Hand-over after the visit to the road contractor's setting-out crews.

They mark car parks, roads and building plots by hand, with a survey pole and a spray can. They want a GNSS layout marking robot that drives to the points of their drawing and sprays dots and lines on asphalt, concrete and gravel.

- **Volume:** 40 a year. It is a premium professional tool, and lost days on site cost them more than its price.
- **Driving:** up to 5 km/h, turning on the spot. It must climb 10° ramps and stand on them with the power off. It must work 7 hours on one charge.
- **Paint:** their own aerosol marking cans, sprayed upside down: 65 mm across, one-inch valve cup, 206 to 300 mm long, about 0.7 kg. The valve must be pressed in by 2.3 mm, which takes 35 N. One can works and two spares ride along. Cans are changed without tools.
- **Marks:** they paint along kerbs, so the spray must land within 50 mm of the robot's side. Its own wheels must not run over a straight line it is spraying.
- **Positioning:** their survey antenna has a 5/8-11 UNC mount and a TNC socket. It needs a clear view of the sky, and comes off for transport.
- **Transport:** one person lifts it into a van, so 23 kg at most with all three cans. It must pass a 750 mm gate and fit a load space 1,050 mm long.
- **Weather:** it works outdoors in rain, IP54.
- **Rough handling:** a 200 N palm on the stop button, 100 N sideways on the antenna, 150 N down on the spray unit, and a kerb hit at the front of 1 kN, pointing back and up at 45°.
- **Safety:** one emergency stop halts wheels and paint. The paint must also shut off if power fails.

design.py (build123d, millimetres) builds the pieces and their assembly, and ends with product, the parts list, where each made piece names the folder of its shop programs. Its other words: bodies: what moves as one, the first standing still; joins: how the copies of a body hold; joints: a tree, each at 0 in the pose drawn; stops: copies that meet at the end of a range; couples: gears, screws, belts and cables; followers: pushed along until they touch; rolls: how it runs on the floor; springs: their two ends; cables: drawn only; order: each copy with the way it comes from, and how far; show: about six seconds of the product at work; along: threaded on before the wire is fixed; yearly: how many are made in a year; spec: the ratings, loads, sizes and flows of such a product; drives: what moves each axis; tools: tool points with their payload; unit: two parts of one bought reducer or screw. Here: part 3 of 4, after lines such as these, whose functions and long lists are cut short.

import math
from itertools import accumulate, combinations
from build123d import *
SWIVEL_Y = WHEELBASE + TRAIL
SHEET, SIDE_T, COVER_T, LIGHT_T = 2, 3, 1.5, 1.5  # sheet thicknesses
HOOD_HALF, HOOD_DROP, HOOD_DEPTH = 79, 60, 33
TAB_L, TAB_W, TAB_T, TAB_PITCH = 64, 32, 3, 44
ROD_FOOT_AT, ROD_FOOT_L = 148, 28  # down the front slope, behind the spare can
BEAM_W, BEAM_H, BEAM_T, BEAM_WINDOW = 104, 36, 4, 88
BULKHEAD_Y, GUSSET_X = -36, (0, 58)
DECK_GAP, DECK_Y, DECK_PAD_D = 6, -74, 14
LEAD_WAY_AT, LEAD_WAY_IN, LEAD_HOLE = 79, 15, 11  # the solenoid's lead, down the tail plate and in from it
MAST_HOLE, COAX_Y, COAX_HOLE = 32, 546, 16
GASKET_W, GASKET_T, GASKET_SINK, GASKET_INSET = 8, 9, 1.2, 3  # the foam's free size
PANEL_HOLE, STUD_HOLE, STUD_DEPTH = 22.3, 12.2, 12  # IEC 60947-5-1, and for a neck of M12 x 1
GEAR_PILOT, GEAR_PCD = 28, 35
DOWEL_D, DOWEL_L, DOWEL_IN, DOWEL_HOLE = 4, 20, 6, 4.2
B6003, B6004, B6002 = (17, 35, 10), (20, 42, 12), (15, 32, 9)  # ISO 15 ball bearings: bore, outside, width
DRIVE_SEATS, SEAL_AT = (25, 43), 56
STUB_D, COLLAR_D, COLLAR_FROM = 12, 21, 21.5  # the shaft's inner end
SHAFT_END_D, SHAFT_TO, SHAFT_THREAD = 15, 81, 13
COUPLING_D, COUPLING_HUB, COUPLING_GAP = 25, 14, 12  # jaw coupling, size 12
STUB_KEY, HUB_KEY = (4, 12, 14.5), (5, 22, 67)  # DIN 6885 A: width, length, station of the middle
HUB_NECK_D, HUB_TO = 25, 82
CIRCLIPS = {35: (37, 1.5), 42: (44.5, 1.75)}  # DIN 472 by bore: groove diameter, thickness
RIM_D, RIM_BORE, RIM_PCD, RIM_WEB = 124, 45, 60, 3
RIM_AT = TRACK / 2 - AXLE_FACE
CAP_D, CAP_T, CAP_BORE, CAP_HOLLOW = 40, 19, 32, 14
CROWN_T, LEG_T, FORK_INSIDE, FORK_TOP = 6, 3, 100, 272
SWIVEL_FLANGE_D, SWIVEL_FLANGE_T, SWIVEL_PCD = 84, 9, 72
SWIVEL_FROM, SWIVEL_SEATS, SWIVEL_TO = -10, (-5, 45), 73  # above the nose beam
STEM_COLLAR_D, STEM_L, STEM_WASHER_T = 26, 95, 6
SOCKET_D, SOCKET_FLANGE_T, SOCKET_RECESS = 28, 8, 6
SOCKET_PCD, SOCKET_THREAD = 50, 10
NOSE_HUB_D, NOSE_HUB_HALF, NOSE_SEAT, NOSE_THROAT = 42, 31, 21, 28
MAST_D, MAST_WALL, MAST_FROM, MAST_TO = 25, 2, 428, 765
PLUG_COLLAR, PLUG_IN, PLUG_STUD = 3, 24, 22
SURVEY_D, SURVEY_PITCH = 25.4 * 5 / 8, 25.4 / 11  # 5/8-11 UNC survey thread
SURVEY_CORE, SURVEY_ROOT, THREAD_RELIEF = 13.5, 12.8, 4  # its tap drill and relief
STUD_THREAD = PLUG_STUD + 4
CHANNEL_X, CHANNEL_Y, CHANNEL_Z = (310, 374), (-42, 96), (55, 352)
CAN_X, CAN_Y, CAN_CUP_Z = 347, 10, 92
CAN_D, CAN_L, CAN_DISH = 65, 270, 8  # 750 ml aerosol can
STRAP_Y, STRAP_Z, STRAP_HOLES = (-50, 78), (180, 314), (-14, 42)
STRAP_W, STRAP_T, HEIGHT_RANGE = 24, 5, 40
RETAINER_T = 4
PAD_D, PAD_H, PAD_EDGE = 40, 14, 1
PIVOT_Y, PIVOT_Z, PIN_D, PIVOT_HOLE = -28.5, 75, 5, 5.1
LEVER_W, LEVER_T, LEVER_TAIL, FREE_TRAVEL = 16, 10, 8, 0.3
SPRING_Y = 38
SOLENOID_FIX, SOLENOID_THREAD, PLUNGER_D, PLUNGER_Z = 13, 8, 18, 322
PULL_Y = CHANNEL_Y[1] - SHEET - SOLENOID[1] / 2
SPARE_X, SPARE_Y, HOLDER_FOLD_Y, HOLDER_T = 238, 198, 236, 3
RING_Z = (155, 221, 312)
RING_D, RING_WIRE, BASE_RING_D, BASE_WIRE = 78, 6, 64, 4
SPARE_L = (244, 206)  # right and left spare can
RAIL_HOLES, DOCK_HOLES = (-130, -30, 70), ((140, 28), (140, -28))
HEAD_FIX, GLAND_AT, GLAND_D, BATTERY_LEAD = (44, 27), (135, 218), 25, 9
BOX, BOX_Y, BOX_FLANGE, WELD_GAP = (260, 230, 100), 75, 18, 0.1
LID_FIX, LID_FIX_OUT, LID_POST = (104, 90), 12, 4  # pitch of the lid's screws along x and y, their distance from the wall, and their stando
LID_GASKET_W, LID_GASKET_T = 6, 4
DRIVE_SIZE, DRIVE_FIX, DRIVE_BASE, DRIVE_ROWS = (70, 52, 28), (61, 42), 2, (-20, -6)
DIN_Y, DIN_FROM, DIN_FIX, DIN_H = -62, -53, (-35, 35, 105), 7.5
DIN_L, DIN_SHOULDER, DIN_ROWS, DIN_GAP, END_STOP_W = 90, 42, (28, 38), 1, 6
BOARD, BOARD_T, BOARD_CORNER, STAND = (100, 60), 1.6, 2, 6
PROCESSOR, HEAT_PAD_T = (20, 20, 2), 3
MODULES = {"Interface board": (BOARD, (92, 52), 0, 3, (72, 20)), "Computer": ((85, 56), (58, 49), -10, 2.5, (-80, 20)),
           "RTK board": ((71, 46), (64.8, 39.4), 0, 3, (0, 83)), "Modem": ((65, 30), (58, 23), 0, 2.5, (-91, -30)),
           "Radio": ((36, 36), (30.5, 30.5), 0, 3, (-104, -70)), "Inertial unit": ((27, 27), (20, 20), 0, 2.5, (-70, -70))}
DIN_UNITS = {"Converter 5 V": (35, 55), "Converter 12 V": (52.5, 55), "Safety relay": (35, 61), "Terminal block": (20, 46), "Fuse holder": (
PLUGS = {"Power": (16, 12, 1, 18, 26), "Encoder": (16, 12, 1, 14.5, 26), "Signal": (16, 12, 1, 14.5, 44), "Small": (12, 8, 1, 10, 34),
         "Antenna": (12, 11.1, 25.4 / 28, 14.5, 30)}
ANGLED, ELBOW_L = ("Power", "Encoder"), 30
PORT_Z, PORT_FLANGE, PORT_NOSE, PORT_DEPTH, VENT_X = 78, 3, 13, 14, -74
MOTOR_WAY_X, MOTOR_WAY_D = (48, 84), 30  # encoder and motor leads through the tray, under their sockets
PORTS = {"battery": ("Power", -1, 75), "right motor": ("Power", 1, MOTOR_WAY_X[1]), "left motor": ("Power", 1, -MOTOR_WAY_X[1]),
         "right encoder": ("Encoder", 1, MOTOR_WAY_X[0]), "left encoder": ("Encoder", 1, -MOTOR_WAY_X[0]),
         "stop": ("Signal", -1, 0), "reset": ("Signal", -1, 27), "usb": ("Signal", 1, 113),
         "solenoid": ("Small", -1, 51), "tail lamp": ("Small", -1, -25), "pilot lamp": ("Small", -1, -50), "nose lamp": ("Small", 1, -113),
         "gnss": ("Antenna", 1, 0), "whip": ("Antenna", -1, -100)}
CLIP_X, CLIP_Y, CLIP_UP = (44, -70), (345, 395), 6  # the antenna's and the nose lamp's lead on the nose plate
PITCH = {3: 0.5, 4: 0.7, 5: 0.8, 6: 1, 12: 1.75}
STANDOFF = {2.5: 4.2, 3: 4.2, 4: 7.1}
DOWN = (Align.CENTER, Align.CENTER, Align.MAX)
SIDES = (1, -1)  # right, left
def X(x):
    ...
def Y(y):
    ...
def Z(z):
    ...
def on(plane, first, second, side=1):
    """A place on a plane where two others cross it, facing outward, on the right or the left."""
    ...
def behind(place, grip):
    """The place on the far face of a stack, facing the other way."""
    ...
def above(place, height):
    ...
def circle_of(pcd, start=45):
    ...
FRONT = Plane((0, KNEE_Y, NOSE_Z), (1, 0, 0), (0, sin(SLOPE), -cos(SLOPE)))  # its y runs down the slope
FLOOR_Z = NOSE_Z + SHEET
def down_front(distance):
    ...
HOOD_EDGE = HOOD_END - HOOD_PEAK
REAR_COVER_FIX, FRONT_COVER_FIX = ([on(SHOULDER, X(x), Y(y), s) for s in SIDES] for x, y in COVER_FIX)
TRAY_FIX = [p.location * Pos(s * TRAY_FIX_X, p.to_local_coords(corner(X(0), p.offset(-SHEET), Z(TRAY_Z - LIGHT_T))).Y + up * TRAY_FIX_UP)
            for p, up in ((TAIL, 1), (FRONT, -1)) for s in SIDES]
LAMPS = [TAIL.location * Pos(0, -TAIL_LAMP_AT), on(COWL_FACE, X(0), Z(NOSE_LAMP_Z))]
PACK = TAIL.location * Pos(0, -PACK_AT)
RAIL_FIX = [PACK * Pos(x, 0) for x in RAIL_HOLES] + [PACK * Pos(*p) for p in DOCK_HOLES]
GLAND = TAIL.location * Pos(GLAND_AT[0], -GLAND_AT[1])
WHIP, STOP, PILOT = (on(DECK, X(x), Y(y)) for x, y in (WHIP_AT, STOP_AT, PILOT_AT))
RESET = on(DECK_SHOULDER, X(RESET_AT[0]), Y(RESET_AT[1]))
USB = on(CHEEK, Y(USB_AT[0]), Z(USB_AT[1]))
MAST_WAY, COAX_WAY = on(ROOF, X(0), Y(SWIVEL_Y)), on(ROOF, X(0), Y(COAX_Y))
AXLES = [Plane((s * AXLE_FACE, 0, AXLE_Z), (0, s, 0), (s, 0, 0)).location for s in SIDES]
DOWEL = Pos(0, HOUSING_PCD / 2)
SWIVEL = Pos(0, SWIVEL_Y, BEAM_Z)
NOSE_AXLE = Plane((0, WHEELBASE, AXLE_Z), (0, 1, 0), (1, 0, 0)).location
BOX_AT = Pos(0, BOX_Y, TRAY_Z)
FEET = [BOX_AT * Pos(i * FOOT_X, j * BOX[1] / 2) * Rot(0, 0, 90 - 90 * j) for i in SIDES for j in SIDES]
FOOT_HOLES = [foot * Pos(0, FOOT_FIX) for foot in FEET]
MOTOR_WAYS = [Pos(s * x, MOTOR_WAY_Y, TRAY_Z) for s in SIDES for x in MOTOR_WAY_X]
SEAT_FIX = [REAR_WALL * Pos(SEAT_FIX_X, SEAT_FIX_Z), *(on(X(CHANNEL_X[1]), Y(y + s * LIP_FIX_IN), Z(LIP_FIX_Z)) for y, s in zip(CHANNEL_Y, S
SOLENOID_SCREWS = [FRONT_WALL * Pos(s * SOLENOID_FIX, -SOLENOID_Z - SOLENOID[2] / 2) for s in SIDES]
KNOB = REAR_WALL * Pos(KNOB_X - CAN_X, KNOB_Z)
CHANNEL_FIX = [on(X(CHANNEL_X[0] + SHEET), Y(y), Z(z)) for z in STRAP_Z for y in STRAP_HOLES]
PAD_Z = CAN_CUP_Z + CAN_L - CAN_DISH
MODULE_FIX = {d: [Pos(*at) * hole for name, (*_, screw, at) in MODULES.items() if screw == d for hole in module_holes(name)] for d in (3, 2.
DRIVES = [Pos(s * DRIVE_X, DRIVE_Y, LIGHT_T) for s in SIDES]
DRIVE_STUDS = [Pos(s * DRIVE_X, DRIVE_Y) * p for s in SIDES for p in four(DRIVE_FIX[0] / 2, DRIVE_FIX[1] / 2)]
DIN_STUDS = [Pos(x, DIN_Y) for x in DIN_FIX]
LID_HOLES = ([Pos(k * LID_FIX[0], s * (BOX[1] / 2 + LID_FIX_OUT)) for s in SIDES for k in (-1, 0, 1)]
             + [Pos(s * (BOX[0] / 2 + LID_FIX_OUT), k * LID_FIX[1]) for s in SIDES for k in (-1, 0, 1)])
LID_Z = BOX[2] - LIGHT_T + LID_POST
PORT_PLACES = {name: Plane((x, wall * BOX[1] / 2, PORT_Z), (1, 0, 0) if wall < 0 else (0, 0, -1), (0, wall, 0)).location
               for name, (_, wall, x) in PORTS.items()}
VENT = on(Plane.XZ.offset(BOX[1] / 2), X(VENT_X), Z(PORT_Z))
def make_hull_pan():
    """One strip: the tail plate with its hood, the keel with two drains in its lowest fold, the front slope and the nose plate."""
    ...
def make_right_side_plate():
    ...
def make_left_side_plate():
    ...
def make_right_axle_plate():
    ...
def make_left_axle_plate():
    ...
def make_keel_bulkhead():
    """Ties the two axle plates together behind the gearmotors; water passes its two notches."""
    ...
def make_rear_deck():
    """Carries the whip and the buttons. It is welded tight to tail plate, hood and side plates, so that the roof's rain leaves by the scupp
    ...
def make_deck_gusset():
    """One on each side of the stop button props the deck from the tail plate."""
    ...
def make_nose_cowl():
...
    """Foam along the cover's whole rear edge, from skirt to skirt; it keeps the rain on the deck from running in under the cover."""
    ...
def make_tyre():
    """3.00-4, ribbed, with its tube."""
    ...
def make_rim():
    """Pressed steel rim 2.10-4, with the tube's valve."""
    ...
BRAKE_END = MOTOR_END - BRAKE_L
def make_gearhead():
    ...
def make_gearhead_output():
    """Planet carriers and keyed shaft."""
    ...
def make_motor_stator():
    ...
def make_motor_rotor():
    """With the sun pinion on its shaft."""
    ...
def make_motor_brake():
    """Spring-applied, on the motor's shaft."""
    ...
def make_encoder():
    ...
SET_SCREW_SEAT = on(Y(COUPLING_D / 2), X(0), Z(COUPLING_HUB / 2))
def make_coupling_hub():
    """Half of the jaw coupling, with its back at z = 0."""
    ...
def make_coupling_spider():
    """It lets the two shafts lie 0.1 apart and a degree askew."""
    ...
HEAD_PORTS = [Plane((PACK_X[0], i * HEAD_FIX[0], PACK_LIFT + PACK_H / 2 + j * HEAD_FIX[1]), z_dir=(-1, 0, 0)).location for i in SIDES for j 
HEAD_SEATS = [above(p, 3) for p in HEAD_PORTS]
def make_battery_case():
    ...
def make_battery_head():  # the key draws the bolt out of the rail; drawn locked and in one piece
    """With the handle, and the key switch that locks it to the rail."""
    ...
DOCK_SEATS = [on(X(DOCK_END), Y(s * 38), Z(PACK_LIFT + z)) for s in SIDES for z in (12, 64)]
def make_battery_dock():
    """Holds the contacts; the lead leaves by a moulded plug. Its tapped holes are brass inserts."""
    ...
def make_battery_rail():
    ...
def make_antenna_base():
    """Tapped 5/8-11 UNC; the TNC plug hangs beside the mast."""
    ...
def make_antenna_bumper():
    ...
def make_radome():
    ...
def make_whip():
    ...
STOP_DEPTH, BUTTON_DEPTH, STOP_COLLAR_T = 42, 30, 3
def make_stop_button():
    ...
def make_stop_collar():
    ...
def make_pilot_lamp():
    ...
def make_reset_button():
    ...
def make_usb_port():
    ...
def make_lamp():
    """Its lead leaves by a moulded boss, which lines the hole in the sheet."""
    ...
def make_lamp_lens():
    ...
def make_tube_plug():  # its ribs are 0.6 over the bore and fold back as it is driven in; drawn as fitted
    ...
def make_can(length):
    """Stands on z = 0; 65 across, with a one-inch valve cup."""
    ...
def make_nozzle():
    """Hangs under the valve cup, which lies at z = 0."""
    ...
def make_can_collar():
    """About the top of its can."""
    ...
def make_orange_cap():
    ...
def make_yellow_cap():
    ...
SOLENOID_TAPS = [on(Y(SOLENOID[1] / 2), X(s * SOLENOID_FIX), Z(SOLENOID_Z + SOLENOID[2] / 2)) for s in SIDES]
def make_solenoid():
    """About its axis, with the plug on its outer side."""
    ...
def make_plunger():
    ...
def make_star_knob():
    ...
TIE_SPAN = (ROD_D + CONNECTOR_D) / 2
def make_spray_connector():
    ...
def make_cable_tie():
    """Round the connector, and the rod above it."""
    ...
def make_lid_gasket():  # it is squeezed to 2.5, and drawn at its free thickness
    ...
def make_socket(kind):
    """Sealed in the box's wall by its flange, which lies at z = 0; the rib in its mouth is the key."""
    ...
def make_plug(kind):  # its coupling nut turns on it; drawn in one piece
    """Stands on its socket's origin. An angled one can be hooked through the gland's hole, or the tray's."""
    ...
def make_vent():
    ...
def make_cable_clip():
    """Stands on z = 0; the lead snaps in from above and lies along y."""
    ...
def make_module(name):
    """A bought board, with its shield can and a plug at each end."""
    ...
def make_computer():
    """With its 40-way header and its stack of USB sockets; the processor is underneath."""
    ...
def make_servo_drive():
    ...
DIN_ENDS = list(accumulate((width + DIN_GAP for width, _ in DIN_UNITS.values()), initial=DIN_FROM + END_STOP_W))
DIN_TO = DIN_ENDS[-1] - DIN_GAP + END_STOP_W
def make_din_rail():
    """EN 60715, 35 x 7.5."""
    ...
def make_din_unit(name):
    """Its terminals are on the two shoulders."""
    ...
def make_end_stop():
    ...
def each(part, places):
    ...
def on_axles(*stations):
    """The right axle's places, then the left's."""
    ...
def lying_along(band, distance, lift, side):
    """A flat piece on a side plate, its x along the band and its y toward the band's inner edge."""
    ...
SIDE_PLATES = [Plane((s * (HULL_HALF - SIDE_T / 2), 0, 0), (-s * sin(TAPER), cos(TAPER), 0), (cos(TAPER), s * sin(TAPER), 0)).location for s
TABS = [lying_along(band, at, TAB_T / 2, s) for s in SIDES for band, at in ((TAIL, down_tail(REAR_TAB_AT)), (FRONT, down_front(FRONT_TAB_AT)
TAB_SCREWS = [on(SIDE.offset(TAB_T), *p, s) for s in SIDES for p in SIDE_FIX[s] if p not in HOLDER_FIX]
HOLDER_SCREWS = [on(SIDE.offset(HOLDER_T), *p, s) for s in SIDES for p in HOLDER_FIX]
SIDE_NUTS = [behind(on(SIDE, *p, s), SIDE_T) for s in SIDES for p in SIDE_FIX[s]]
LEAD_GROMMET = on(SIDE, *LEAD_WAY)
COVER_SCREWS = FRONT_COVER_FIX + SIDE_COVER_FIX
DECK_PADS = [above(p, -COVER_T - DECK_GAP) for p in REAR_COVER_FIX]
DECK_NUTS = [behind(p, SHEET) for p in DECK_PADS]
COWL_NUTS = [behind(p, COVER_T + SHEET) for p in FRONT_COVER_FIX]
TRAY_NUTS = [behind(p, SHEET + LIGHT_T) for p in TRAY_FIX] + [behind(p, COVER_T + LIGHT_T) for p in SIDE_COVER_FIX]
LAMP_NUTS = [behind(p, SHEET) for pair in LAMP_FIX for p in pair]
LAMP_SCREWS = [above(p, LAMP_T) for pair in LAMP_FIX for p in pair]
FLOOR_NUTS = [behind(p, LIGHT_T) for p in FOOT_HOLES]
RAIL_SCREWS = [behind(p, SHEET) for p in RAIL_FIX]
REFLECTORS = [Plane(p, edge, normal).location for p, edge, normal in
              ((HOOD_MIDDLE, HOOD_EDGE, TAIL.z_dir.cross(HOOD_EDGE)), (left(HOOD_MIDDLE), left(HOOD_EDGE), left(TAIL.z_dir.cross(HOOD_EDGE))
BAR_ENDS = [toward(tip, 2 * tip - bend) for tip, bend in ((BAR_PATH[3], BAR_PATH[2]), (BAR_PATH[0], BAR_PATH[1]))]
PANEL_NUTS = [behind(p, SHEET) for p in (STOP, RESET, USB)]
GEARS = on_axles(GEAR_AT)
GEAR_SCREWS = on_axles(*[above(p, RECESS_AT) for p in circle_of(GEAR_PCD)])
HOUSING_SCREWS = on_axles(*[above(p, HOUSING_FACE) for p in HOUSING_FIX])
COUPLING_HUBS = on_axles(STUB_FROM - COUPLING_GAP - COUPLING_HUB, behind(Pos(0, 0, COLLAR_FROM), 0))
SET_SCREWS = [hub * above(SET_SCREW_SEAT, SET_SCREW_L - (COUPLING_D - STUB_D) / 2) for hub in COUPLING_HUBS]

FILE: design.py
STUB_KEYS, HUB_KEYS = (on_axles(on(X(d / 2 - keyseat_depth(key)), Y(0), Z(key[2]))) for d, key in ((STUB_D, STUB_KEY), (SHAFT_END_D, HUB_KEY)))
WHEELS = on_axles(RIM_AT) + [NOSE_AXLE]
WHEEL_SCREWS = [wheel * above(p, RIM_WEB / 2) for wheel in WHEELS for p in circle_of(RIM_PCD)]
FORK = Pos(0, SWIVEL_Y, FORK_TOP)
SWIVEL_SCREWS = [behind(SWIVEL * p, BEAM_T) for p in circle_of(SWIVEL_PCD)]
SOCKET = above(SWIVEL, SWIVEL_TO)
SOCKET_SCREWS = [SOCKET * above(p, SOCKET_FLANGE_T) for p in circle_of(SOCKET_PCD, 0)]
FORK_HALF, WASHER_T = FORK_INSIDE / 2 + LEG_T, 2.5
MAST_PLUGS = [Pos(0, SWIVEL_Y, MAST_FROM), behind(Pos(0, SWIVEL_Y, MAST_TO), 0)]
MAST_HEAD = Pos(0, SWIVEL_Y, MAST_TO)

CAN_AXIS, PULL_AXIS, PIVOT = Pos(CAN_X, CAN_Y), Pos(CAN_X, PULL_Y), Pos(CAN_X, PIVOT_Y, PIVOT_Z)
STRAPS = [Plane((CHANNEL_X[0] - STRAP_T, 0, z), (0, 1, 0), (1, 0, 0)).location for z in STRAP_Z]
PULL_ROD_L, PULL_ROD_TOP = 270, PLUNGER_Z + 10
SPARES = [Pos(s * SPARE_X, SPARE_Y, RING_Z[0] + BASE_WIRE / 2) for s in SIDES]
TIE_WAY = (REAR_ROD[1] - REAR_ROD[2]).normalized()
TIE_UP = TIE_WAY.cross(Vector(0, 0, 1)).cross(TIE_WAY).normalized()
CONNECTOR = Plane(REAR_ROD[2] + TIE_WAY * 112 - TIE_UP * TIE_SPAN, TIE_UP.cross(TIE_WAY), TIE_WAY).location

MODULE_AT = {name: BOX_AT * Pos(*at, STAND) for name, (*_, at) in MODULES.items()}
MODULE_SCREWS = {d: [BOX_AT * above(p, STAND + BOARD_T) for p in places] for d, places in MODULE_FIX.items()}
HEAT_PAD = BOX_AT * Pos(*MODULES["Computer"][-1], LIGHT_T)
LID_POSTS = [BOX_AT * above(p, LID_Z - LID_POST) for p in LID_HOLES]
PORT_AT = {name: BOX_AT * p for name, p in PORT_PLACES.items()}
SOCKETS = {kind: [PORT_AT[name] for name, (k, *_) in PORTS.items() if k == kind] for kind in PLUGS}
SOCKET_NUTS = {d: [behind(p, LIGHT_T) for kind, places in SOCKETS.items() if PLUGS[kind][0] == d for p in places] for d in (16, 12)}
SOCKET_NUTS[12].append(behind(BOX_AT * VENT, LIGHT_T))
DIN_RAIL = BOX_AT * Pos(0, DIN_Y, LIGHT_T)
END_STOPS = [DIN_RAIL * Pos(x + s * END_STOP_W / 2, 0, DIN_H) for x, s in zip((DIN_FROM, DIN_TO), SIDES)]
DIN_AT = {name: DIN_RAIL * Pos(x + width / 2, 0, DIN_H) for (name, (width, _)), x in zip(DIN_UNITS.items(), DIN_ENDS)}
SERVO_DRIVES = [BOX_AT * p for p in DRIVES]
STUD_NUTS = [BOX_AT * above(p, LIGHT_T + t) for studs, t in ((DRIVE_STUDS, DRIVE_BASE), (DIN_STUDS, 1)) for p in studs]
CLIPS = [Pos(x, y, FLOOR_Z) for x in CLIP_X for y in CLIP_Y]

if __name__ == "__main__":
    m4x8, m4x12, m5x8, m5x12 = (make_button_screw(*size) for size in ((4, 8), (4, 12), (5, 8), (5, 12)))
    clinch4, clinch5, washer12, nut12 = make_clinch_nut(4), make_clinch_nut(5), make_washer(13, 24, WASHER_T), make_nut(12, 18, 10.8, 3.6)
    assembly = Compound(children=[
        make_hull_pan(),  # Hull pan-1
        SIDE_PLATES[0] * make_right_side_plate(),  # Right side plate-1
        SIDE_PLATES[1] * make_left_side_plate(),  # Left side plate-1
        AXLES[0] * make_right_axle_plate(),  # Right axle plate-1
        AXLES[1] * make_left_axle_plate(),  # Left axle plate-1
        make_keel_bulkhead(),  # Keel bulkhead-1
        make_rear_deck(),  # Rear deck-1
        *each(make_deck_gusset(), [Pos(x, 0) for x in GUSSET_X]),  # Deck gusset
        make_nose_beam(),  # Nose beam-1
        make_nose_cowl(),  # Nose cowl-1
        make_nose_bar(),  # Nose bar-1
        *each(make_tube_plug(), BAR_ENDS),  # Tube plug
        *each(clinch5, SIDE_NUTS),  # Side nut
        *each(clinch5, COWL_NUTS),  # Cowl nut
        *each(clinch5, DECK_NUTS),  # Deck nut
        *each(make_washer(5.3, DECK_PAD_D, DECK_GAP), DECK_PADS),  # Deck pad
        *each(make_strip(HOOD_EDGE.length - 8, HOOD_DEPTH - 6, 0.8), REFLECTORS),  # Reflector
        make_cover_gasket(),  # Cover gasket-1
        make_cover(),  # Cover-1
        *each(m5x8, COVER_SCREWS),  # Cover screw, thread lock
        *each(m5x12, REAR_COVER_FIX),  # Rear cover screw, thread lock
        MAST_WAY * make_grommet(MAST_D - 1, MAST_HOLE, COVER_T),  # Mast grommet-1
        COAX_WAY * make_grommet(5, COAX_HOLE, COVER_T),  # Antenna cable grommet-1
        LEAD_GROMMET * make_grommet(5, LEAD_HOLE, SIDE_T),  # Spray lead grommet-1
        *each(make_grommet(8, MOTOR_WAY_D, LIGHT_T), MOTOR_WAYS),  # Tray grommet
        *each(make_cable_clip(), CLIPS),  # Cable clip

        *each(make_gearhead(), GEARS),  # Gearhead
        *each(make_gearhead_output(), GEARS),  # Gearhead output
        *each(make_motor_stator(), GEARS),  # Motor stator
        *each(make_motor_rotor(), GEARS),  # Motor rotor
        *each(make_motor_brake(), [above(p, BRAKE_END) for p in GEARS]),  # Motor brake
        *each(make_encoder(), GEARS),  # Encoder
        *each(make_motor_flange(), AXLES),  # Motor flange
        *each(make_cap_screw(4, 30), GEAR_SCREWS),  # Gearhead screw, thread lock
        *each(make_pin(DOWEL_D, DOWEL_L), on_axles(above(DOWEL, -DOWEL_IN))),  # Dowel
        *each(make_coupling_hub(), COUPLING_HUBS),  # Coupling hub
        *each(make_coupling_spider(), on_axles(STUB_FROM - COUPLING_GAP)),  # Coupling spider
        *each(make_set_screw(), SET_SCREWS),  # Coupling set screw, thread lock
        *each(make_bearing_housing(), AXLES),  # Bearing housing
        *each(make_cap_screw(5, 30), HOUSING_SCREWS),  # Housing screw, thread lock
        *each(make_wheel_shaft(), AXLES),  # Wheel shaft
        *each(make_key(STUB_KEY), STUB_KEYS),  # Coupling key
        *each(make_key(HUB_KEY), HUB_KEYS),  # Hub key
        *each(make_inner_ring(*B6003), on_axles(*DRIVE_SEATS)),  # Drive bearing inner ring
        *each(make_outer_ring(*B6003), on_axles(*DRIVE_SEATS)),  # Drive bearing outer ring
        *each(make_drive_spacer(), on_axles(DRIVE_SEATS[0] + B6003[2])),  # Drive spacer
        *each(make_circlip(B6003[1]), on_axles(DRIVE_CLIP_AT)),  # Drive circlip
        *each(make_lip_seal(), on_axles(SEAL_AT)),  # Lip seal
        *each(make_wheel_hub(), AXLES),  # Wheel hub
        *each(make_hub_cap(), on_axles(HUB_TO)),  # Hub cap
        *each(make_button_screw(6, 30), on_axles(HUB_TO + CAP_T)),  # Hub screw, thread lock
        *each(make_rim(), WHEELS),  # Rim
        *each(make_tyre(), WHEELS),  # Tyre
        *each(make_button_screw(6, 12), WHEEL_SCREWS),  # Wheel screw, thread lock

        SWIVEL * make_swivel_housing(),  # Swivel housing-1
        *each(make_button_screw(6, 16), SWIVEL_SCREWS),  # Swivel screw, thread lock
        *each(make_inner_ring(*B6004), [above(SWIVEL, z) for z in SWIVEL_SEATS]),  # Swivel bearing inner ring
        *each(make_outer_ring(*B6004), [above(SWIVEL, z) for z in SWIVEL_SEATS]),  # Swivel bearing outer ring
        above(SWIVEL, SWIVEL_SHOULDER) * make_swivel_spacer(),  # Swivel spacer-1
        above(SWIVEL, SWIVEL_CLIP_AT) * make_circlip(B6004[1]),  # Swivel circlip-1
        FORK * make_fork_crown(),  # Fork crown-1
        *each(make_fork_leg(), [FORK * Plane.YZ.offset(s * (FORK_INSIDE + LEG_T) / 2).location for s in SIDES]),  # Fork leg
        FORK * make_fork_stem(),  # Fork stem-1
        above(SWIVEL, SWIVEL_TOP) * make_washer(13, 30, STEM_WASHER_T),  # Stem washer-1
        above(SWIVEL, SWIVEL_TOP + STEM_WASHER_T) * nut12,  # Stem nut-1
        NOSE_AXLE * make_nose_hub(),  # Nose hub-1
        *each(make_inner_ring(*B6002), [above(NOSE_AXLE, z) for z in (-NOSE_SHOULDER, NOSE_SEAT)]),  # Nose bearing inner ring
        *each(make_outer_ring(*B6002), [above(NOSE_AXLE, z) for z in (-NOSE_SHOULDER, NOSE_SEAT)]),  # Nose bearing outer ring
        NOSE_AXLE * make_nose_spacer(),  # Nose spacer-1
        *each(make_axle_spacer(), [above(NOSE_AXLE, NOSE_SHOULDER), behind(NOSE_AXLE, NOSE_SHOULDER)]),  # Axle spacer
        *each(washer12, [above(NOSE_AXLE, FORK_HALF), behind(NOSE_AXLE, FORK_HALF)]),  # Axle washer
        behind(NOSE_AXLE, FORK_HALF + WASHER_T) * make_axle_bolt(),  # Axle bolt-1
        above(NOSE_AXLE, FORK_HALF + WASHER_T) * nut12,  # Axle nut-1

        SOCKET * make_mast_socket(),  # Mast socket-1
        *each(make_cap_screw(4, 16), SOCKET_SCREWS),  # Socket screw, thread lock
        above(MAST_PLUGS[0], PLUG_COLLAR) * make_mast_tube(),  # Mast tube-1
        *each(make_mast_plug(), MAST_PLUGS),  # Mast plug
        MAST_HEAD * make_antenna_base(),  # GNSS antenna base-1
        MAST_HEAD * make_antenna_bumper(),  # GNSS antenna bumper-1
        MAST_HEAD * make_radome(),  # GNSS antenna radome-1
        WHIP * make_whip(),  # Whip antenna-1
        PILOT * make_pilot_lamp(),  # Pilot lamp-1
        behind(PILOT, SHEET) * make_nut(12, 15, 3),  # Pilot lamp nut-1
        behind(WHIP, SHEET) * make_nut(12, 18, 6),  # Whip nut-1
        above(STOP, STOP_COLLAR_T) * make_stop_button(),  # Emergency stop button-1
        STOP * make_stop_collar(),  # Stop collar-1
        RESET * make_reset_button(),  # Reset button-1
        USB * make_usb_port(),  # USB port-1
        *each(make_nut(22, 26, 4), PANEL_NUTS),  # Panel nut
        *each(make_lamp(), LAMPS),  # Lamp
        *each(make_lamp_lens(), LAMPS),  # Lamp lens
        *each(m4x12, LAMP_SCREWS),  # Lamp screw
        *each(clinch4, LAMP_NUTS),  # Lamp nut

        PACK * make_battery_rail(),  # Battery rail-1
        PACK * make_battery_dock(),  # Battery dock-1
        PACK * make_battery_case(),  # Battery-1
        PACK * make_battery_head(),  # Battery head-1
        *each(m4x12, [PACK * p for p in HEAD_SEATS + DOCK_SEATS]),  # Battery screw
        *each(m5x12, RAIL_SCREWS),  # Rail screw, thread lock
        GLAND * make_gland(),  # Battery gland-1
        behind(GLAND, SHEET) * make_nut(GLAND_D, 32, 5),  # Gland nut-1

        make_tray(),  # Tray-1
        *each(clinch5, TRAY_NUTS),  # Tray nut
        *each(clinch4, FLOOR_NUTS),  # Tray floor nut
        *each(m5x8, TRAY_FIX),  # Tray screw, thread lock
        BOX_AT * make_box(),  # Electronics box-1
        *each(make_box_foot(), FEET),  # Box foot
        *each(m4x8, [above(p, SHEET) for p in FOOT_HOLES]),  # Box screw, thread lock
        *each(make_stud(4, 8), [BOX_AT * p for p in DRIVE_STUDS + DIN_STUDS]),  # Floor stud
        *each(make_nut(4, 7, 3.2), STUD_NUTS),  # Stud nut, thread lock
        *each(make_servo_drive(), SERVO_DRIVES),  # Servo drive
        DIN_RAIL * make_din_rail(),  # Mounting rail-1
        DIN_AT["Converter 5 V"] * make_din_unit("Converter 5 V"),  # Converter 5 V-1
        DIN_AT["Terminal block"] * make_din_unit("Terminal block"),  # Terminal block-1
        DIN_AT["Converter 12 V"] * make_din_unit("Converter 12 V"),  # Converter 12 V-1
        DIN_AT["Safety relay"] * make_din_unit("Safety relay"),  # Safety relay-1
        DIN_AT["Fuse holder"] * make_din_unit("Fuse holder"),  # Fuse holder-1
        *each(make_end_stop(), END_STOPS),  # Rail end stop
        *each(make_washer(3, STANDOFF[3], STAND), [BOX_AT * p for p in MODULE_FIX[3]]),  # Board standoff
        *each(make_washer(2.5, STANDOFF[2.5], STAND), [BOX_AT * p for p in MODULE_FIX[2.5]]),  # Small standoff
        HEAT_PAD * make_strip(*PROCESSOR[:2], HEAT_PAD_T),  # Thermal pad-1
        MODULE_AT["Interface board"] * make_interface_board(),  # Interface board-1
        MODULE_AT["Computer"] * make_computer(),  # Computer-1
        MODULE_AT["RTK board"] * make_module("RTK board"),  # RTK board-1
        MODULE_AT["Modem"] * make_module("Modem"),  # Modem-1
        MODULE_AT["Radio"] * make_module("Radio"),  # Radio-1
        MODULE_AT["Inertial unit"] * make_module("Inertial unit"),  # Inertial unit-1
        *each(make_button_screw(3, 6), MODULE_SCREWS[3]),  # Board screw, thread lock
        *each(make_button_screw(2.5, 6), MODULE_SCREWS[2.5]),  # Small screw, thread lock
        *each(make_socket("Power"), SOCKETS["Power"]),  # Power socket
        *each(make_socket("Encoder"), SOCKETS["Encoder"]),  # Encoder socket
        *each(make_socket("Signal"), SOCKETS["Signal"]),  # Signal socket
        *each(make_socket("Small"), SOCKETS["Small"]),  # Small socket
        *each(make_socket("Antenna"), SOCKETS["Antenna"]),  # Antenna socket
        BOX_AT * VENT * make_vent(),  # Box vent-1
        *each(make_nut(16, 19, 3), SOCKET_NUTS[16]),  # Socket nut
        *each(make_nut(12, 15, 3), SOCKET_NUTS[12]),  # Small socket nut
        *each(make_plug("Power"), SOCKETS["Power"]),  # Power plug
        *each(make_plug("Encoder"), SOCKETS["Encoder"]),  # Encoder plug
        *each(make_plug("Signal"), SOCKETS["Signal"]),  # Signal plug
        *each(make_plug("Small"), SOCKETS["Small"]),  # Small plug
        *each(make_plug("Antenna"), SOCKETS["Antenna"]),  # Antenna plug
        *each(make_washer(4, STANDOFF[4], LID_POST), LID_POSTS),  # Lid standoff
        above(BOX_AT, (BOX[2] + LID_Z) / 2) * make_lid_gasket(),  # Lid gasket-1
        above(BOX_AT, LID_Z) * make_box_lid(),  # Box lid-1
        *each(make_button_screw(4, 6), [above(p, LID_POST + LIGHT_T) for p in LID_POSTS]),  # Lid screw, thread lock

        make_rear_rod(),  # Rear rod-1

        make_front_rod(),  # Front rod-1
        *each(make_rod_strap(), STRAPS),  # Rod strap
        *each(make_rod_tab(), TABS),  # Rod tab
        lying_along(FRONT, down_front(ROD_FOOT_AT), TAB_T / 2, 1) * make_rod_foot(),  # Rod foot-1
        *each(m5x8, TAB_SCREWS),  # Tab screw, thread lock
        make_can_channel(),  # Can channel-1
        *each(m5x8, CHANNEL_FIX),  # Channel screw, thread lock
        CAN_AXIS * make_nozzle_seat(),  # Nozzle seat-1
        *each(m4x12, SEAT_FIX),  # Seat screw
        PIVOT * make_trigger_lever(),  # Trigger lever-1
        PIVOT * Rot(0, 90, 0) * Pos(0, 0, -20) * make_pin(PIN_D, 40),  # Lever pin-1
        Pos(CAN_X, SPRING_Y, SPRING_Z) * make_return_spring(),  # Return spring-1
        PULL_AXIS * make_solenoid(),  # Solenoid-1
        PULL_AXIS * make_plunger(),  # Solenoid plunger-1
        *each(m4x8, SOLENOID_SCREWS),  # Solenoid screw, thread lock
        above(PULL_AXIS, PULL_ROD_TOP) * make_pin(4, PULL_ROD_L, DOWN),  # Pull rod, thread lock-1
        behind(above(PULL_AXIS, PIVOT_Z), LEVER_T / 2) * make_nut(4, 7, 3.2, 1.8),  # Stroke nut-1
        behind(above(CAN_AXIS, CAN_CUP_Z + CAN_L), 0) * make_can(CAN_L),  # Working can-1
        above(CAN_AXIS, CAN_CUP_Z) * make_nozzle(),  # Nozzle-1
        make_can_retainer(),  # Can retainer-1
        above(CAN_AXIS, PAD_Z) * make_can_pad(),  # Can pad-1
        above(CAN_AXIS, PAD_Z + PAD_H + RETAINER_T) * m4x12,  # Pad screw-1
        behind(KNOB, SHEET + RETAINER_T) * make_clinch_nut(6),  # Retainer nut-1
        KNOB * make_star_knob(),  # Star knob-1
        CONNECTOR * make_spray_connector(),  # Spray connector-1
        *each(make_cable_tie(), [above(CONNECTOR, s * 20) for s in SIDES]),  # Cable tie

        make_right_holder_bracket(),  # Right holder bracket-1
        make_left_holder_bracket(),  # Left holder bracket-1
        *each(make_base_ring(), [Pos(s * SPARE_X, SPARE_Y, RING_Z[0]) for s in SIDES]),  # Base ring
        *each(make_can_ring(), [Pos(s * SPARE_X, SPARE_Y, z) for s in SIDES for z in RING_Z[1:]]),  # Can ring
        *each(m5x8, HOLDER_SCREWS),  # Holder screw, thread lock
        SPARES[0] * make_can(SPARE_L[0]),  # Orange can-1
        above(SPARES[0], SPARE_L[0]) * make_can_collar(),  # Orange can collar-1
        above(SPARES[0], SPARE_L[0]) * make_orange_cap(),  # Orange can cap-1
        SPARES[1] * make_can(SPARE_L[1]),  # Yellow can-1
        above(SPARES[1], SPARE_L[1]) * make_yellow_cap(),  # Yellow can cap-1
    ])


# ================================================================ the product
def copies(name, first, last=None):
    return [f"{name}-{k}" for k in range(first, (last or first) + 1)]


def xyz(vector):
    return [round(v, 4) for v in Vector(vector)]


def way(place, travel=1):
    return xyz(Plane(place).z_dir * travel)


def put(names, direction, travel):
    return {"put": [names] if isinstance(names, str) else names, "from": xyz(Vector(direction).normalized()), "travel": travel}


def led_in(names, *moves):
    return {"put": [names] if isinstance(names, str) else names, "path": [xyz(m) for m in moves]}


def fit(name, places, first=1, travel=30, sign=1):
    """Steps that bring copies in along their own axes; those that point the same way share a step."""
    ways = {}
    for k, place in enumerate(places, first):
        ways.setdefault(tuple(way(place, sign)), []).append(f"{name}-{k}")
    return [put(names, direction, travel) for direction, names in ways.items()]


def group(name, first, *steps):
    return {"group": name, "steps": [{"put": [first] if isinstance(first, str) else first}, *steps]}


def made(material, finish, **more):
    return {"material": material, "finish": finish, **more}


def bought(name, finish, material, grams, **more):
    return {"bought": name, "finish": finish, "material": material, "grams": grams, **more}


def thread(male, d, pitch, place, z0, z1):
    return {"male": male, "d": d, "pitch": pitch, "from": xyz(above(place, z0).position), "to": xyz(above(place, z1).position)}


def inserts(d, places, depth):
    return [thread(False, d, PITCH[d], p, 0, -depth) for p in places]


# ---------------------------------------------------------------- pieces
ALU_SHEET, ALU, STAINLESS, POM = "aluminium 5052-H32", "aluminium 6061-T6", "stainless steel 304", "acetal (POM)"
HULL_PAINT, COVER_PAINT, CHANNEL_PAINT, BLACK = "#1d2126 paint", "#31465f paint", "#222c3a paint", "black plastic"
MADE = {
    **{n: made(ALU_SHEET, HULL_PAINT) for n in ("Hull pan", "Right side plate", "Left side plate", "Keel bulkhead", "Rear deck", "Deck gusset",
                                                "Nose beam", "Nose cowl")},
    **{n: made(ALU, HULL_PAINT) for n in ("Right axle plate", "Left axle plate", "Motor flange", "Bearing housing", "Swivel housing")},
    "Nose bar": made("aluminium 6063-T6", HULL_PAINT), "Cover": made(ALU_SHEET, COVER_PAINT), "Can channel": made(ALU_SHEET, CHANNEL_PAINT),
    **{n: made(ALU_SHEET, "aluminium") for n in ("Tray", "Can retainer")},
    **{n: made(ALU_SHEET, HULL_PAINT) for n in ("Electronics box", "Box foot", "Box lid")},
    **{n: made(ALU, "aluminium") for n in ("Wheel hub", "Hub cap", "Nose hub", "Nose spacer", "Axle spacer", "Swivel spacer", "Drive spacer",
                                           "Mast tube", "Trigger lever")},
    "Mast socket": made(ALU, "aluminium", threads=[thread(False, SURVEY_D, SURVEY_PITCH, Pos(), SOCKET_L, SOCKET_L - STUD_THREAD)]),
    "Mast plug": made("stainless steel 303", "stainless steel", threads=[thread(True, SURVEY_D, SURVEY_PITCH, Pos(), -THREAD_RELIEF, -PLUG_STUD)]),
    "Wheel shaft": made("steel C45", "zinc steel"),
    **{n: made("structural steel S355", HULL_PAINT) for n in ("Fork crown", "Fork leg", "Fork stem")},
    **{n: made(STAINLESS, "stainless steel") for n in ("Rear rod", "Front rod", "Rod strap", "Rod tab", "Rod foot", "Right holder bracket",
                                                       "Left holder bracket", "Can ring", "Base ring", "Return spring")},
    **{n: made(POM, BLACK) for n in ("Nozzle seat", "Can pad")},
    "Interface board": made("FR4", "green plastic"),
}
# screws in or through plastics are bought with a nylon patch, as thread lock would craze them; listed by size alone
STANDARD = {
    "CLINCH M4": ("Lamp nut", "Tray floor nut"), "CLINCH M5": ("Side nut", "Cowl nut", "Deck nut", "Tray nut"), "CLINCH M6": ("Retainer nut",),
    f"STANDOFF M2.5x{STAND}": ("Small standoff",), f"STANDOFF M3x{STAND}": ("Board standoff",), f"STANDOFF M4x{LID_POST}": ("Lid standoff",),
    "STUD M4x8": ("Floor stud",), "ISO4032 M4": ("Stud nut, thread lock",),
    "ISO7380 M2.5x6": ("Small screw, thread lock",), "ISO7380 M3x6": ("Board screw, thread lock",), "ISO7380 M4x6": ("Lid screw, thread lock",),
    "ISO7380 M4x8": ("Box screw, thread lock", "Solenoid screw, thread lock"), "ISO7380 M4x12": ("Lamp screw", "Seat screw", "Pad screw"),
    "ISO7380 M5x8": tuple(f"{where} screw, thread lock" for where in ("Cover", "Tray", "Channel", "Tab", "Holder")),
    "ISO7380 M5x12": ("Rail screw, thread lock", "Rear cover screw, thread lock"), "ISO7380 M6x12": ("Wheel screw, thread lock",),
    "ISO7380 M6x16": ("Swivel screw, thread lock",), "ISO7380 M6x30": ("Hub screw, thread lock",),
    "ISO4762 M4x16": ("Socket screw, thread lock",), "ISO4762 M4x30": ("Gearhead screw, thread lock",),
    "ISO4762 M5x30": ("Housing screw, thread lock",), f"ISO4026 M4x{SET_SCREW_L}": ("Coupling set screw, thread lock",),
    "ISO7089 M12": ("Axle washer",), "ISO7040 M12": ("Stem nut", "Axle nut"), "ISO10511 M4": ("Stroke nut",), "ISO4035 M12x1": ("Whip nut",),
    "ISO2338 5x40": ("Lever pin",), f"ISO2338 {DOWEL_D}x{DOWEL_L}": ("Dowel",), f"ROD M4x{PULL_ROD_L}": ("Pull rod, thread lock",),
}
GEARMOTOR = "brushless DC motor 36 V 100 W, 0.21 N m, with planetary gearbox 26:1, spring brake 0.4 N m, Hall sensors and 1024-line encoder, IP65"
WHEEL = "pneumatic wheel 3.00-4 on a steel rim"
BATTERY = "lithium-ion bicycle battery 36 V 14 Ah 504 Wh with protection board, thermistor and key switch, on its slide rail"
ANTENNA, LAMP = "GNSS survey antenna with 5/8-11 UNC mount and TNC socket", "LED marker lamp 12 V 2 W IP67"
PULL_MAGNET = "pull solenoid 12 V, 36 W to pull in and 4 W to hold, 8 mm stroke, conical pole, with thermal cut-out at 80 C, IP65"
PAINT = "inverted-spray marking paint can 750 ml with valve and nozzle"
PANEL_THREAD = [thread(True, 22, 1, Pos(), 0, -14)]
WALL_PITCH = {16: 1.5, 12: 1}
# each circuit has its own coding or number of poles, so that no plug goes into another's socket; grams of socket and plug
CONNECTORS = {"Power": ("M12 power {}, 63 V 16 A", 20, 28), "Encoder": ("M12 {}, 12 poles, shielded", 14, 18), "Signal": ("M12 {}, 4 A", 12, 14),
              "Small": ("M8 {}, 4 A", 6, 6), "Antenna": ("TNC {}, 50 ohm", 12, 12)}
BOUGHT = {
    "Gearhead": bought(GEARMOTOR, "steel", "steel", 240, threads=inserts(4, circle_of(GEAR_PCD), 9)),
    "Gearhead output": bought(GEARMOTOR, "steel", "steel", 120), "Motor stator": bought(GEARMOTOR, "black paint", "steel", 300),
    "Motor rotor": bought(GEARMOTOR, "steel", "steel", 90), "Motor brake": bought(GEARMOTOR, "steel", "steel", 80),
    "Encoder": bought(GEARMOTOR, BLACK, "PBT-GF30", 20),
    "Coupling hub": bought("steel hub of a jaw coupling size 12, bore 12 with keyway", "blackened steel", "steel", 48,
                           threads=inserts(4, [SET_SCREW_SEAT], (COUPLING_D - STUB_D) / 2)),
    "Coupling spider": bought("spider for a jaw coupling size 12, 98 Shore A, 9 N m, 18 N m peak", "red plastic", "TPU", 4),
    "Coupling key": bought("parallel key DIN 6885 A 4x4x12", "steel", "steel C45", 1.4),
    "Hub key": bought("parallel key DIN 6885 A 5x5x22", "steel", "steel C45", 4),
    **{f"{where} bearing {ring} ring": {"bought": f"BEARING {size}-2RS", "finish": "steel", "material": "steel"}
       for where, size in (("Drive", 6003), ("Swivel", 6004), ("Nose", 6002)) for ring in ("inner", "outer")},
    **{f"{where} circlip": bought(f"circlip DIN 472 {d}x{CIRCLIPS[d][1]}", "blackened steel", "spring steel", d / 9, flexible=True)
       for where, d in (("Drive", 35), ("Swivel", 42))},
    "Stem washer": bought("heavy washer DIN 7349 13x30x6", "zinc steel", "steel", 27),
    "Lip seal": bought("shaft lip seal 25x35x7 NBR", "black rubber", "rubber NBR", 5),
    "Rim": bought(WHEEL, "zinc steel", "steel DC01", 330), "Tyre": bought(WHEEL, "#2b2a29 rubber", "rubber NR", 580),
    "Axle bolt": bought(f"hexagon bolt ISO 4014 M12x{AXLE_BOLT_L}", "zinc steel", "steel", 130,
                        threads=[thread(True, 12, PITCH[12], Pos(), 30 - AXLE_BOLT_L, -AXLE_BOLT_L)]),
    "Tube plug": bought("ribbed end plug for tube 22 x 2", BLACK, "LDPE", 3),
    "Reflector": bought("self-adhesive retroreflector, white", "white plastic", "acrylic", 3),
    "Cover gasket": bought(f"self-adhesive EPDM foam tape {GASKET_W} x {GASKET_T}", "black rubber", "foam", 6),
    "Lid gasket": bought(f"self-adhesive EPDM foam tape {LID_GASKET_W} x {LID_GASKET_T}, closed cell", "black rubber", "foam", 4),
    "Deck pad": bought(f"spacer 5.3 x {DECK_PAD_D} x {DECK_GAP}", "aluminium", "aluminium", 2),
    "Cable clip": bought("self-adhesive cable clip 20 x 20", BLACK, "PA6", 1),
    **{f"{where} grommet": bought(name, "black rubber", "rubber EPDM", grams) for where, name, grams in (
        ("Mast", "grommet 24 x 32 x 1.5", 3), ("Antenna cable", "split grommet 5 x 16 x 1.5", 2), ("Spray lead", "split grommet 5 x 11 x 3", 1),
        ("Tray", "split grommet 8 x 30 x 1.5", 4))},
    "GNSS antenna base": bought(ANTENNA, "#c4c7cf plastic", "ASA", 330, threads=[thread(False, SURVEY_D, SURVEY_PITCH, Pos(), 0, STUD_THREAD)]),
    "GNSS antenna bumper": bought(ANTENNA, "#15151f plastic", "TPU", 45), "GNSS antenna radome": bought(ANTENNA, "white plastic", "ASA", 75),
    "Whip antenna": bought("UHF and LTE whip antenna, bulkhead mount", BLACK, "TPU", 60, threads=[thread(True, 12, 1, Pos(), 0, -STUD_DEPTH)]),
    "Emergency stop button": bought("emergency stop button 22 mm, 2 NC, IP65 front and back", "#b3201c plastic", "PA6", 35, threads=PANEL_THREAD),
    "Stop collar": bought("yellow emergency stop collar 22 mm", "#ecd56a plastic", "PA6", 6),
    "Reset button": bought("push button 22 mm with green lamp, 1 NO, IP65 front and back", "#5d8f78 plastic", "PA6", 20, threads=PANEL_THREAD),
    "Pilot lamp": bought("LED pilot lamp 12 V 0.2 W, 12 mm, IP67", "#b9bcc0 plastic", "PC", 6, threads=[thread(True, 12, 1, Pos(), 0, -STUD_DEPTH)]),
    "USB port": bought("USB A panel socket 22 mm with sealing cap and potted lead, IP67", BLACK, "PA6", 25, threads=PANEL_THREAD),
    "Panel nut": bought("panel nut M22x1", BLACK, "PA6", 2, threads=[thread(False, 22, 1, Pos(), 0, 4)]),
    "Battery gland": bought(f"split cable gland M{GLAND_D}x1.5 for a lead with its plug on, IP66", BLACK, "PA6", 14,
                            threads=[thread(True, GLAND_D, 1.5, Pos(), 0, -8)]),
    "Gland nut": bought(f"gland lock nut M{GLAND_D}x1.5", BLACK, "PA6", 3, threads=[thread(False, GLAND_D, 1.5, Pos(), 0, 5)]),
    **{f"{kind} socket": bought(name.format("bulkhead socket") + ", IP67", "nickel", "brass", grams,
                                threads=[thread(True, PLUGS[kind][0], WALL_PITCH[PLUGS[kind][0]], Pos(), 0, -10),
                                         thread(True, *PLUGS[kind][1:3], Pos(), PORT_FLANGE, PORT_NOSE)])
       for kind, (name, grams, _) in CONNECTORS.items()},
    **{f"{kind} plug": bought(name.format("angled plug" if kind in ANGLED else "plug") + ", IP67", BLACK, "PA6", grams,
                              threads=[thread(False, *PLUGS[kind][1:3], Pos(), PORT_FLANGE + 1, PORT_NOSE)])
       for kind, (name, _, grams) in CONNECTORS.items()},
    **{name: bought(f"lock nut M{d}x{WALL_PITCH[d]}", "nickel", "brass", d / 6, threads=[thread(False, d, WALL_PITCH[d], Pos(), 0, 3)])
       for name, d in (("Socket nut", 16), ("Small socket nut", 12), ("Pilot lamp nut", 12))},
    "Box vent": bought("pressure vent with membrane M12x1, IP67", "light grey plastic", "PA6", 2, threads=[thread(True, 12, 1, Pos(), 0, -10)]),
    "Lamp": bought(LAMP, BLACK, "ASA", 30), "Lamp lens": bought(LAMP, "#b9bcc0 plastic", "PC", 6),
    "Battery": bought(BATTERY, "aluminium", "aluminium 6063-T6", 2350, threads=inserts(4, HEAD_PORTS, 14)),
    "Battery head": bought(BATTERY, BLACK, "ASA", 130),
    "Battery dock": bought(BATTERY, BLACK, "PA6-GF30", 120,
                           threads=inserts(5, [behind(Pos(*p), 0) for p in DOCK_HOLES], 12) + inserts(4, DOCK_SEATS, 14)),
    "Battery screw": bought(BATTERY, "stainless steel", STAINLESS, 1.6, threads=[thread(True, 4, PITCH[4], Pos(), 0, -12)]),
    "Battery rail": bought(BATTERY, "black paint", "aluminium 6063-T6", 150, threads=inserts(5, [behind(Pos(x, 0), 0) for x in RAIL_HOLES], 12)),
    "Servo drive": bought("brushless servo drive 10-50 V, 5 A, 15 A peak, with two-channel STO, separately fed brake output and CAN",
                          "black paint", "aluminium", 95),
    "Mounting rail": bought("top-hat rail EN 60715 35 x 7.5", "aluminium", "aluminium", 24),
    "Rail end stop": bought("snap-on end stop for top-hat rail 35", "grey plastic", "PA6", 5),
    "Converter 5 V": bought("rail-mount DC-DC converter 18-75 V to 5 V 30 W", "grey plastic", "PC", 120),
    "Converter 12 V": bought("rail-mount DC-DC converter 18-75 V to 12 V 60 W", "grey plastic", "PC", 216),
    "Terminal block": bought("rail-mount distribution terminal block, 2 poles, 32 A, with three ways fused at 3 A", "blue plastic", "PA6", 30),
    "Safety relay": bought("rail-mount safety relay 12 V 2 W, two channels, four contacts 6 A, monitored reset", "yellow plastic", "PA6", 130),
    "Fuse holder": bought("rail-mount fuse holder with 16 A fuse", "white plastic", "PA6", 50),
    "Computer": bought("single-board computer 5 V 8 W with CAN and USB", "green plastic", "FR4", 55),
    "Thermal pad": bought(f"thermal gap pad 20 x 20 x {HEAT_PAD_T}, 6 W/mK", "grey rubber", "silicone", 4),
    "RTK board": bought("RTK GNSS receiver board 5 V 1.5 W", "green plastic", "FR4", 25),
    "Modem": bought("LTE modem board 5 V 2 W", "blue plastic", "FR4", 15),
    "Radio": bought("UHF remote-control receiver board 5 V with diplexer", "blue plastic", "FR4", 8),
    "Inertial unit": bought("inertial sensor board 5 V, six axes", "red plastic", "FR4", 6),
    "Solenoid": bought(PULL_MAGNET, "#24201f paint", "steel", 390, threads=inserts(4, SOLENOID_TAPS, SOLENOID_THREAD)),
    "Solenoid plunger": bought(PULL_MAGNET, "steel", "steel", 45, threads=[thread(False, 4, PITCH[4], Pos(), PLUNGER_Z, PLUNGER_Z + 12)]),
    "Star knob": bought("star knob DIN 6336 32 with stud M6x10", BLACK, "PA6", 15, threads=[thread(True, 6, PITCH[6], Pos(), 0, -10)]),
    "Spray connector": bought("M12 inline plug and socket, 4 A, IP67", "dark grey plastic", "PA6", 35),
    "Cable tie": bought("cable tie 4.8, UV-proof", BLACK, "PA6", 0.5, flexible=True),
    "Working can": bought(PAINT, "#17191c paint", "tinplate", 680), "Nozzle": bought(PAINT, "orange plastic", "PP", 2),
    "Orange can": bought("spare paint can 600 ml, orange, with cap", "#17191c paint", "tinplate", 540, prop=True),
    "Orange can collar": bought("spare paint can 600 ml, orange, with cap", "#6f6c78 plastic", "PP", 5, prop=True),
    "Orange can cap": bought("spare paint can 600 ml, orange, with cap", "#f47a36 plastic", "PP", 10, prop=True),
    "Yellow can": bought("spare paint can 500 ml, yellow, with cap", "#62666e paint", "tinplate", 460, prop=True),
    "Yellow can cap": bought("spare paint can 500 ml, yellow, with cap", "#dcc41e plastic", "PP", 15, prop=True),
}
PIECES = {**{name: {"folder": name.lower().replace(" ", "_"), **piece} for name, piece in MADE.items()},
          **{name: {"bought": size, **({"finish": "stainless steel"} if " screw" in name or name == "Lever pin" else {})}
             for size, names in STANDARD.items() for name in names}, **BOUGHT}


# ---------------------------------------------------------------- what moves as one, and what holds it together
def wheel_body(k):
    single = ("Gearhead output", "Coupling spider", "Wheel shaft", "Coupling key", "Hub key", "Drive spacer", "Wheel hub", "Hub cap",
              "Hub screw, thread lock", "Rim", "Tyre")
    pairs = ("Coupling hub", "Coupling set screw, thread lock", "Drive bearing inner ring")
    return [*(f"{n}-{k}" for n in single), *(c for n in pairs for c in copies(n, 2 * k - 1, 2 * k)),
            *copies("Wheel screw, thread lock", 4 * k - 3, 4 * k)]


def joined(names, to, how):
    return [[name, to, how] for name in names]


# Set by hand: the retainer, clamped by its knob; the channel's height, by four screws; and the stroke nut, held by its nylon insert.
BODIES = {
    "hull": ["Hull pan-1"], "right wheel": wheel_body(1), "left wheel": wheel_body(2), "right rotor": ["Motor rotor-1"],
    "left rotor": ["Motor rotor-2"],
    "fork": ["Fork crown-1", "Fork stem-1", "Stem washer-1", "Stem nut-1", "Swivel spacer-1", "Nose spacer-1", "Axle bolt-1", "Axle nut-1",
             *(c for n in ("Fork leg", "Swivel bearing inner ring", "Nose bearing inner ring", "Axle spacer", "Axle washer")
               for c in copies(n, 1, 2))],
    "nose wheel": ["Nose hub-1", "Rim-3", "Tyre-3", *copies("Nose bearing outer ring", 1, 2),
                   *copies("Wheel screw, thread lock", 9, 12)],
    "plunger": ["Solenoid plunger-1", "Pull rod, thread lock-1", "Stroke nut-1"], "lever": ["Trigger lever-1", "Lever pin-1"], "nozzle": ["Nozzle-1"],
}
BOX_FASTENERS = [*copies("Board standoff", 1, len(MODULE_FIX[3])), *copies("Small standoff", 1, len(MODULE_FIX[2.5])),
                 *copies("Floor stud", 1, len(STUD_NUTS)), *copies("Lid standoff", 1, len(LID_POSTS))]
JOINS = [
    # TIG welds
    *joined(["Right side plate-1", "Left side plate-1", "Right axle plate-1", "Left axle plate-1", "Keel bulkhead-1", "Rear deck-1",
             *copies("Deck gusset", 1, 2), "Nose beam-1", "Nose cowl-1"], "Hull pan-1", "weld"),
    ["Right axle plate-1", "Right side plate-1", "weld"], ["Left axle plate-1", "Left side plate-1", "weld"],
    *joined([*copies("Deck gusset", 1, 2), "Right side plate-1", "Left side plate-1"], "Rear deck-1", "weld"), ["Nose beam-1", "Nose cowl-1", "weld"],
    *joined(copies("Box foot", 1, 4), "Electronics box-1", "weld"),
    *joined(["Right axle plate-1", "Left axle plate-1"], "Keel bulkhead-1", "weld"),
    ["Nose bar-1", "Nose cowl-1", "weld"], *joined(["Fork stem-1", *copies("Fork leg", 1, 2)], "Fork crown-1", "weld"),
    *joined([*copies("Rod strap", 1, 2), "Rod tab-1"], "Rear rod-1", "weld"),
    *joined([*copies("Rod strap", 1, 2), "Rod tab-2", "Rod foot-1"], "Front rod-1", "weld"),
    *joined(["Base ring-1", *copies("Can ring", 1, 2)], "Right holder bracket-1", "weld"),
    *joined(["Base ring-2", *copies("Can ring", 3, 4)], "Left holder bracket-1", "weld"),
    # self-clinching nuts, studs and standoffs hold by sheet metal that flows into their undercut, not by a fit
    *joined(copies("Side nut", 1, 7), "Right side plate-1", "press"), *joined(copies("Side nut", 8, 11), "Left side plate-1", "press"),
    *joined(copies("Cowl nut", 1, 2) + copies("Lamp nut", 3, 4), "Nose cowl-1", "press"), *joined(copies("Lamp nut", 1, 2), "Hull pan-1", "press"),
    *joined(copies("Deck nut", 1, 2), "Rear deck-1", "press"),
    *joined(copies("Tray nut", 1, 6) + copies("Tray floor nut", 1, 4), "Tray-1", "press"),
    *joined(BOX_FASTENERS, "Electronics box-1", "press"), ["Retainer nut-1", "Can retainer-1", "press"],
    # bearing rings, seals, pins and plugs
    *(j for k in (1, 2) for j in joined(copies("Drive bearing inner ring", 2 * k - 1, 2 * k), f"Wheel shaft-{k}", "press")),
    *([f"Lip seal-{k}", f"Bearing housing-{k}", "press"] for k in (1, 2)),
    ["Swivel bearing outer ring-1", "Swivel housing-1", "press"], *joined(copies("Nose bearing outer ring", 1, 2), "Nose hub-1", "press"),
    *([f"Axle spacer-{k}", f"Nose bearing inner ring-{3 - k}", "press"] for k in (1, 2)),
    ["Dowel-1", "Right axle plate-1", "press"], ["Dowel-2", "Left axle plate-1", "press"],
    ["Lever pin-1", "Trigger lever-1", "press"], *joined(copies("Tube plug", 1, 2), "Nose bar-1", "press"),
    # bonded: the lenses by the lamps' maker, mast plugs and deck pads with epoxy, reflectors, gaskets, clips and pad by their own backing
    *([f"Lamp lens-{k}", f"Lamp-{k}", "glue"] for k in (1, 2)),
    *joined(copies("Mast plug", 1, 2), "Mast tube-1", "glue"), *joined(copies("Reflector", 1, 2), "Hull pan-1", "glue"),
    *joined(copies("Deck pad", 1, 2), "Rear deck-1", "glue"), *joined(copies("Cable clip", 1, len(CLIPS)), "Hull pan-1", "glue"),
    ["Cover gasket-1", "Cover-1", "glue"], ["Lid gasket-1", "Box lid-1", "glue"], ["Thermal pad-1", "Electronics box-1", "glue"],
    # clipped on, strapped on, or dropped in; a cable tie closes by its ratchet, not by a knot
    *joined([f"{n}-1" for n in DIN_UNITS] + copies("Rail end stop", 1, 2), "Mounting rail-1", "snap"),
    *joined(copies("Cable tie", 1, 2), "Rear rod-1", "tie"), *joined(copies("Cable tie", 1, 2), "Spray connector-1", "tie"),
    ["Orange can-1", "Base ring-1", "rests"], ["Yellow can-1", "Base ring-2", "rests"],
]

# ---------------------------------------------------------------- order of assembly
RISE, DROP, AHEAD, ASTERN, RIGHT, LEFT = (0, 0, 1), (0, 0, -1), (0, 1, 0), (0, -1, 0), (1, 0, 0), (-1, 0, 0)


def drive_steps(k, out):
    """One gearmotor, shaft and wheel; out is the way from the hull to that wheel."""
    def bearing(n):
        return [f"Drive bearing {ring} ring-{2 * k - 2 + n}" for ring in ("inner", "outer")]

    def screws(name):
        return put(copies(name, 4 * k - 3, 4 * k), out, 90)

    def hub(n):
        number = 2 * k - 2 + n
        return [put(f"Coupling hub-{number}", way(COUPLING_HUBS[number - 1]), 30),
                put(f"Coupling set screw, thread lock-{number}", way(SET_SCREWS[number - 1]), 20)]

    gearmotor = [f"{n}-{k}" for n in ("Gearhead", "Gearhead output", "Motor stator", "Motor rotor", "Motor brake", "Encoder")]
    return [put(f"Dowel-{k}", out, 20),
            group(f"gearmotor {k}", gearmotor, *hub(1), put(f"Coupling spider-{k}", out, 20), put(f"Motor flange-{k}", out, 50),
                  screws("Gearhead screw, thread lock")),
            put(f"@gearmotor {k}", out, 200), put(f"Bearing housing-{k}", out, 40),
            screws("Housing screw, thread lock"),
            group(f"shaft {k}", f"Wheel shaft-{k}", put(bearing(1), out, 70), put(f"Drive spacer-{k}", out, 60), put(bearing(2), out, 50),
                  put([f"Coupling key-{k}", f"Hub key-{k}"], way(HUB_KEYS[k - 1]), 20), *hub(2)),
            put(f"@shaft {k}", out, 70), put(f"Drive circlip-{k}", out, 40), put(f"Lip seal-{k}", out, 40), put(f"Wheel hub-{k}", out, 40),
            put(f"Hub cap-{k}", out, 20), put(f"Hub screw, thread lock-{k}", out, 40), put([f"Rim-{k}", f"Tyre-{k}"], out, 80),
            screws("Wheel screw, thread lock")]


def both_rings(where, n):
    return [f"{where} bearing {ring} ring-{n}" for ring in ("inner", "outer")]


def holder_steps(k, side, out):
    rings = [f"Base ring-{k}", *copies("Can ring", 2 * k - 1, 2 * k)]
    return [group(f"{side} holder", f"{side} holder bracket-1", put(rings, (out[0], -0.55, 0), 40)),
            led_in(f"@{side} holder", (0.5 * out[0], -9, 3), (8 * out[0], 0, 0), (0, 0, 300)),
            *fit("Holder screw, thread lock", HOLDER_SCREWS[2 * k - 2:2 * k], 2 * k - 1)]


ORDER = [
    # the hull, which is welded, bored for the drives and powder-coated before plugs, reflectors, pads, clips and grommet go on
    {"put": ["Hull pan-1"]}, *fit("Lamp nut", LAMP_NUTS[:2]), put("Right axle plate-1", RIGHT, 30), put("Left axle plate-1", LEFT, 30),
    put("Keel bulkhead-1", RISE, 320), put("Nose beam-1", RISE, 40),
    group("deck", "Rear deck-1", *fit("Deck nut", DECK_NUTS), put(copies("Deck gusset", 1, 2), DROP, 40)),
    led_in("@deck", (0, 90, 0), (0, 0, 160)),
    group("cowl", "Nose cowl-1", *fit("Cowl nut", COWL_NUTS, travel=20), *fit("Lamp nut", LAMP_NUTS[2:], 3)), put("@cowl", RISE, 160),
    group("right side", "Right side plate-1", *fit("Side nut", SIDE_NUTS[:7])), put("@right side", RIGHT, 40),
    group("left side", "Left side plate-1", *fit("Side nut", SIDE_NUTS[7:], 8)), put("@left side", LEFT, 40), put("Nose bar-1", AHEAD, 70),
    *fit("Tube plug", BAR_ENDS), *fit("Reflector", REFLECTORS), put("Spray lead grommet-1", way(LEAD_GROMMET), 20),
    *fit("Deck pad", DECK_PADS), put(copies("Cable clip", 1, len(CLIPS)), RISE, 160),
    # the wheel drives, from outside, and the tray over them
    *drive_steps(1, RIGHT), *drive_steps(2, LEFT),
    group("tray", "Tray-1", *fit("Tray nut", TRAY_NUTS), *fit("Tray floor nut", FLOOR_NUTS)),
    led_in("@tray", (0, 0, 58), (0, 32, 0), (0, 0, 240)), *fit("Tray screw, thread lock", TRAY_FIX), put(copies("Tray grommet", 1, 4), RISE, 280),
    # battery, controls and lamps; rail and dock are screwed on first and the battery is slid on last, listed as one step
    put(["Battery rail-1", "Battery dock-1", "Battery-1", "Battery head-1", *copies("Battery screw", 1, 8)], way(PACK), 60),
    led_in(copies("Rail screw, thread lock", 1, len(RAIL_FIX)), way(PACK, -30), (0, 150, 0), (0, 0, 200)),
    put("Battery gland-1", way(GLAND), 120), put("Gland nut-1", way(GLAND, -1), 30),
    put(["Whip antenna-1", "Pilot lamp-1"], way(WHIP), 40), led_in(["Whip nut-1", "Pilot lamp nut-1"], way(WHIP, -20), (0, 100, 0), (0, 0, 120)),
    put("Stop collar-1", way(STOP), 30), put("Emergency stop button-1", way(STOP), 70),
    put("Reset button-1", way(RESET), 60), put("USB port-1", way(USB), 60),
    led_in("Panel nut-1", way(STOP, -42), (0, 100, 0), (0, 0, 120)), *fit("Panel nut", PANEL_NUTS[1:], 2, travel=42),
    *(put([f"Lamp-{k}", f"Lamp lens-{k}"], way(lamp), 30) for k, lamp in enumerate(LAMPS, 1)), *fit("Lamp screw", LAMP_SCREWS),
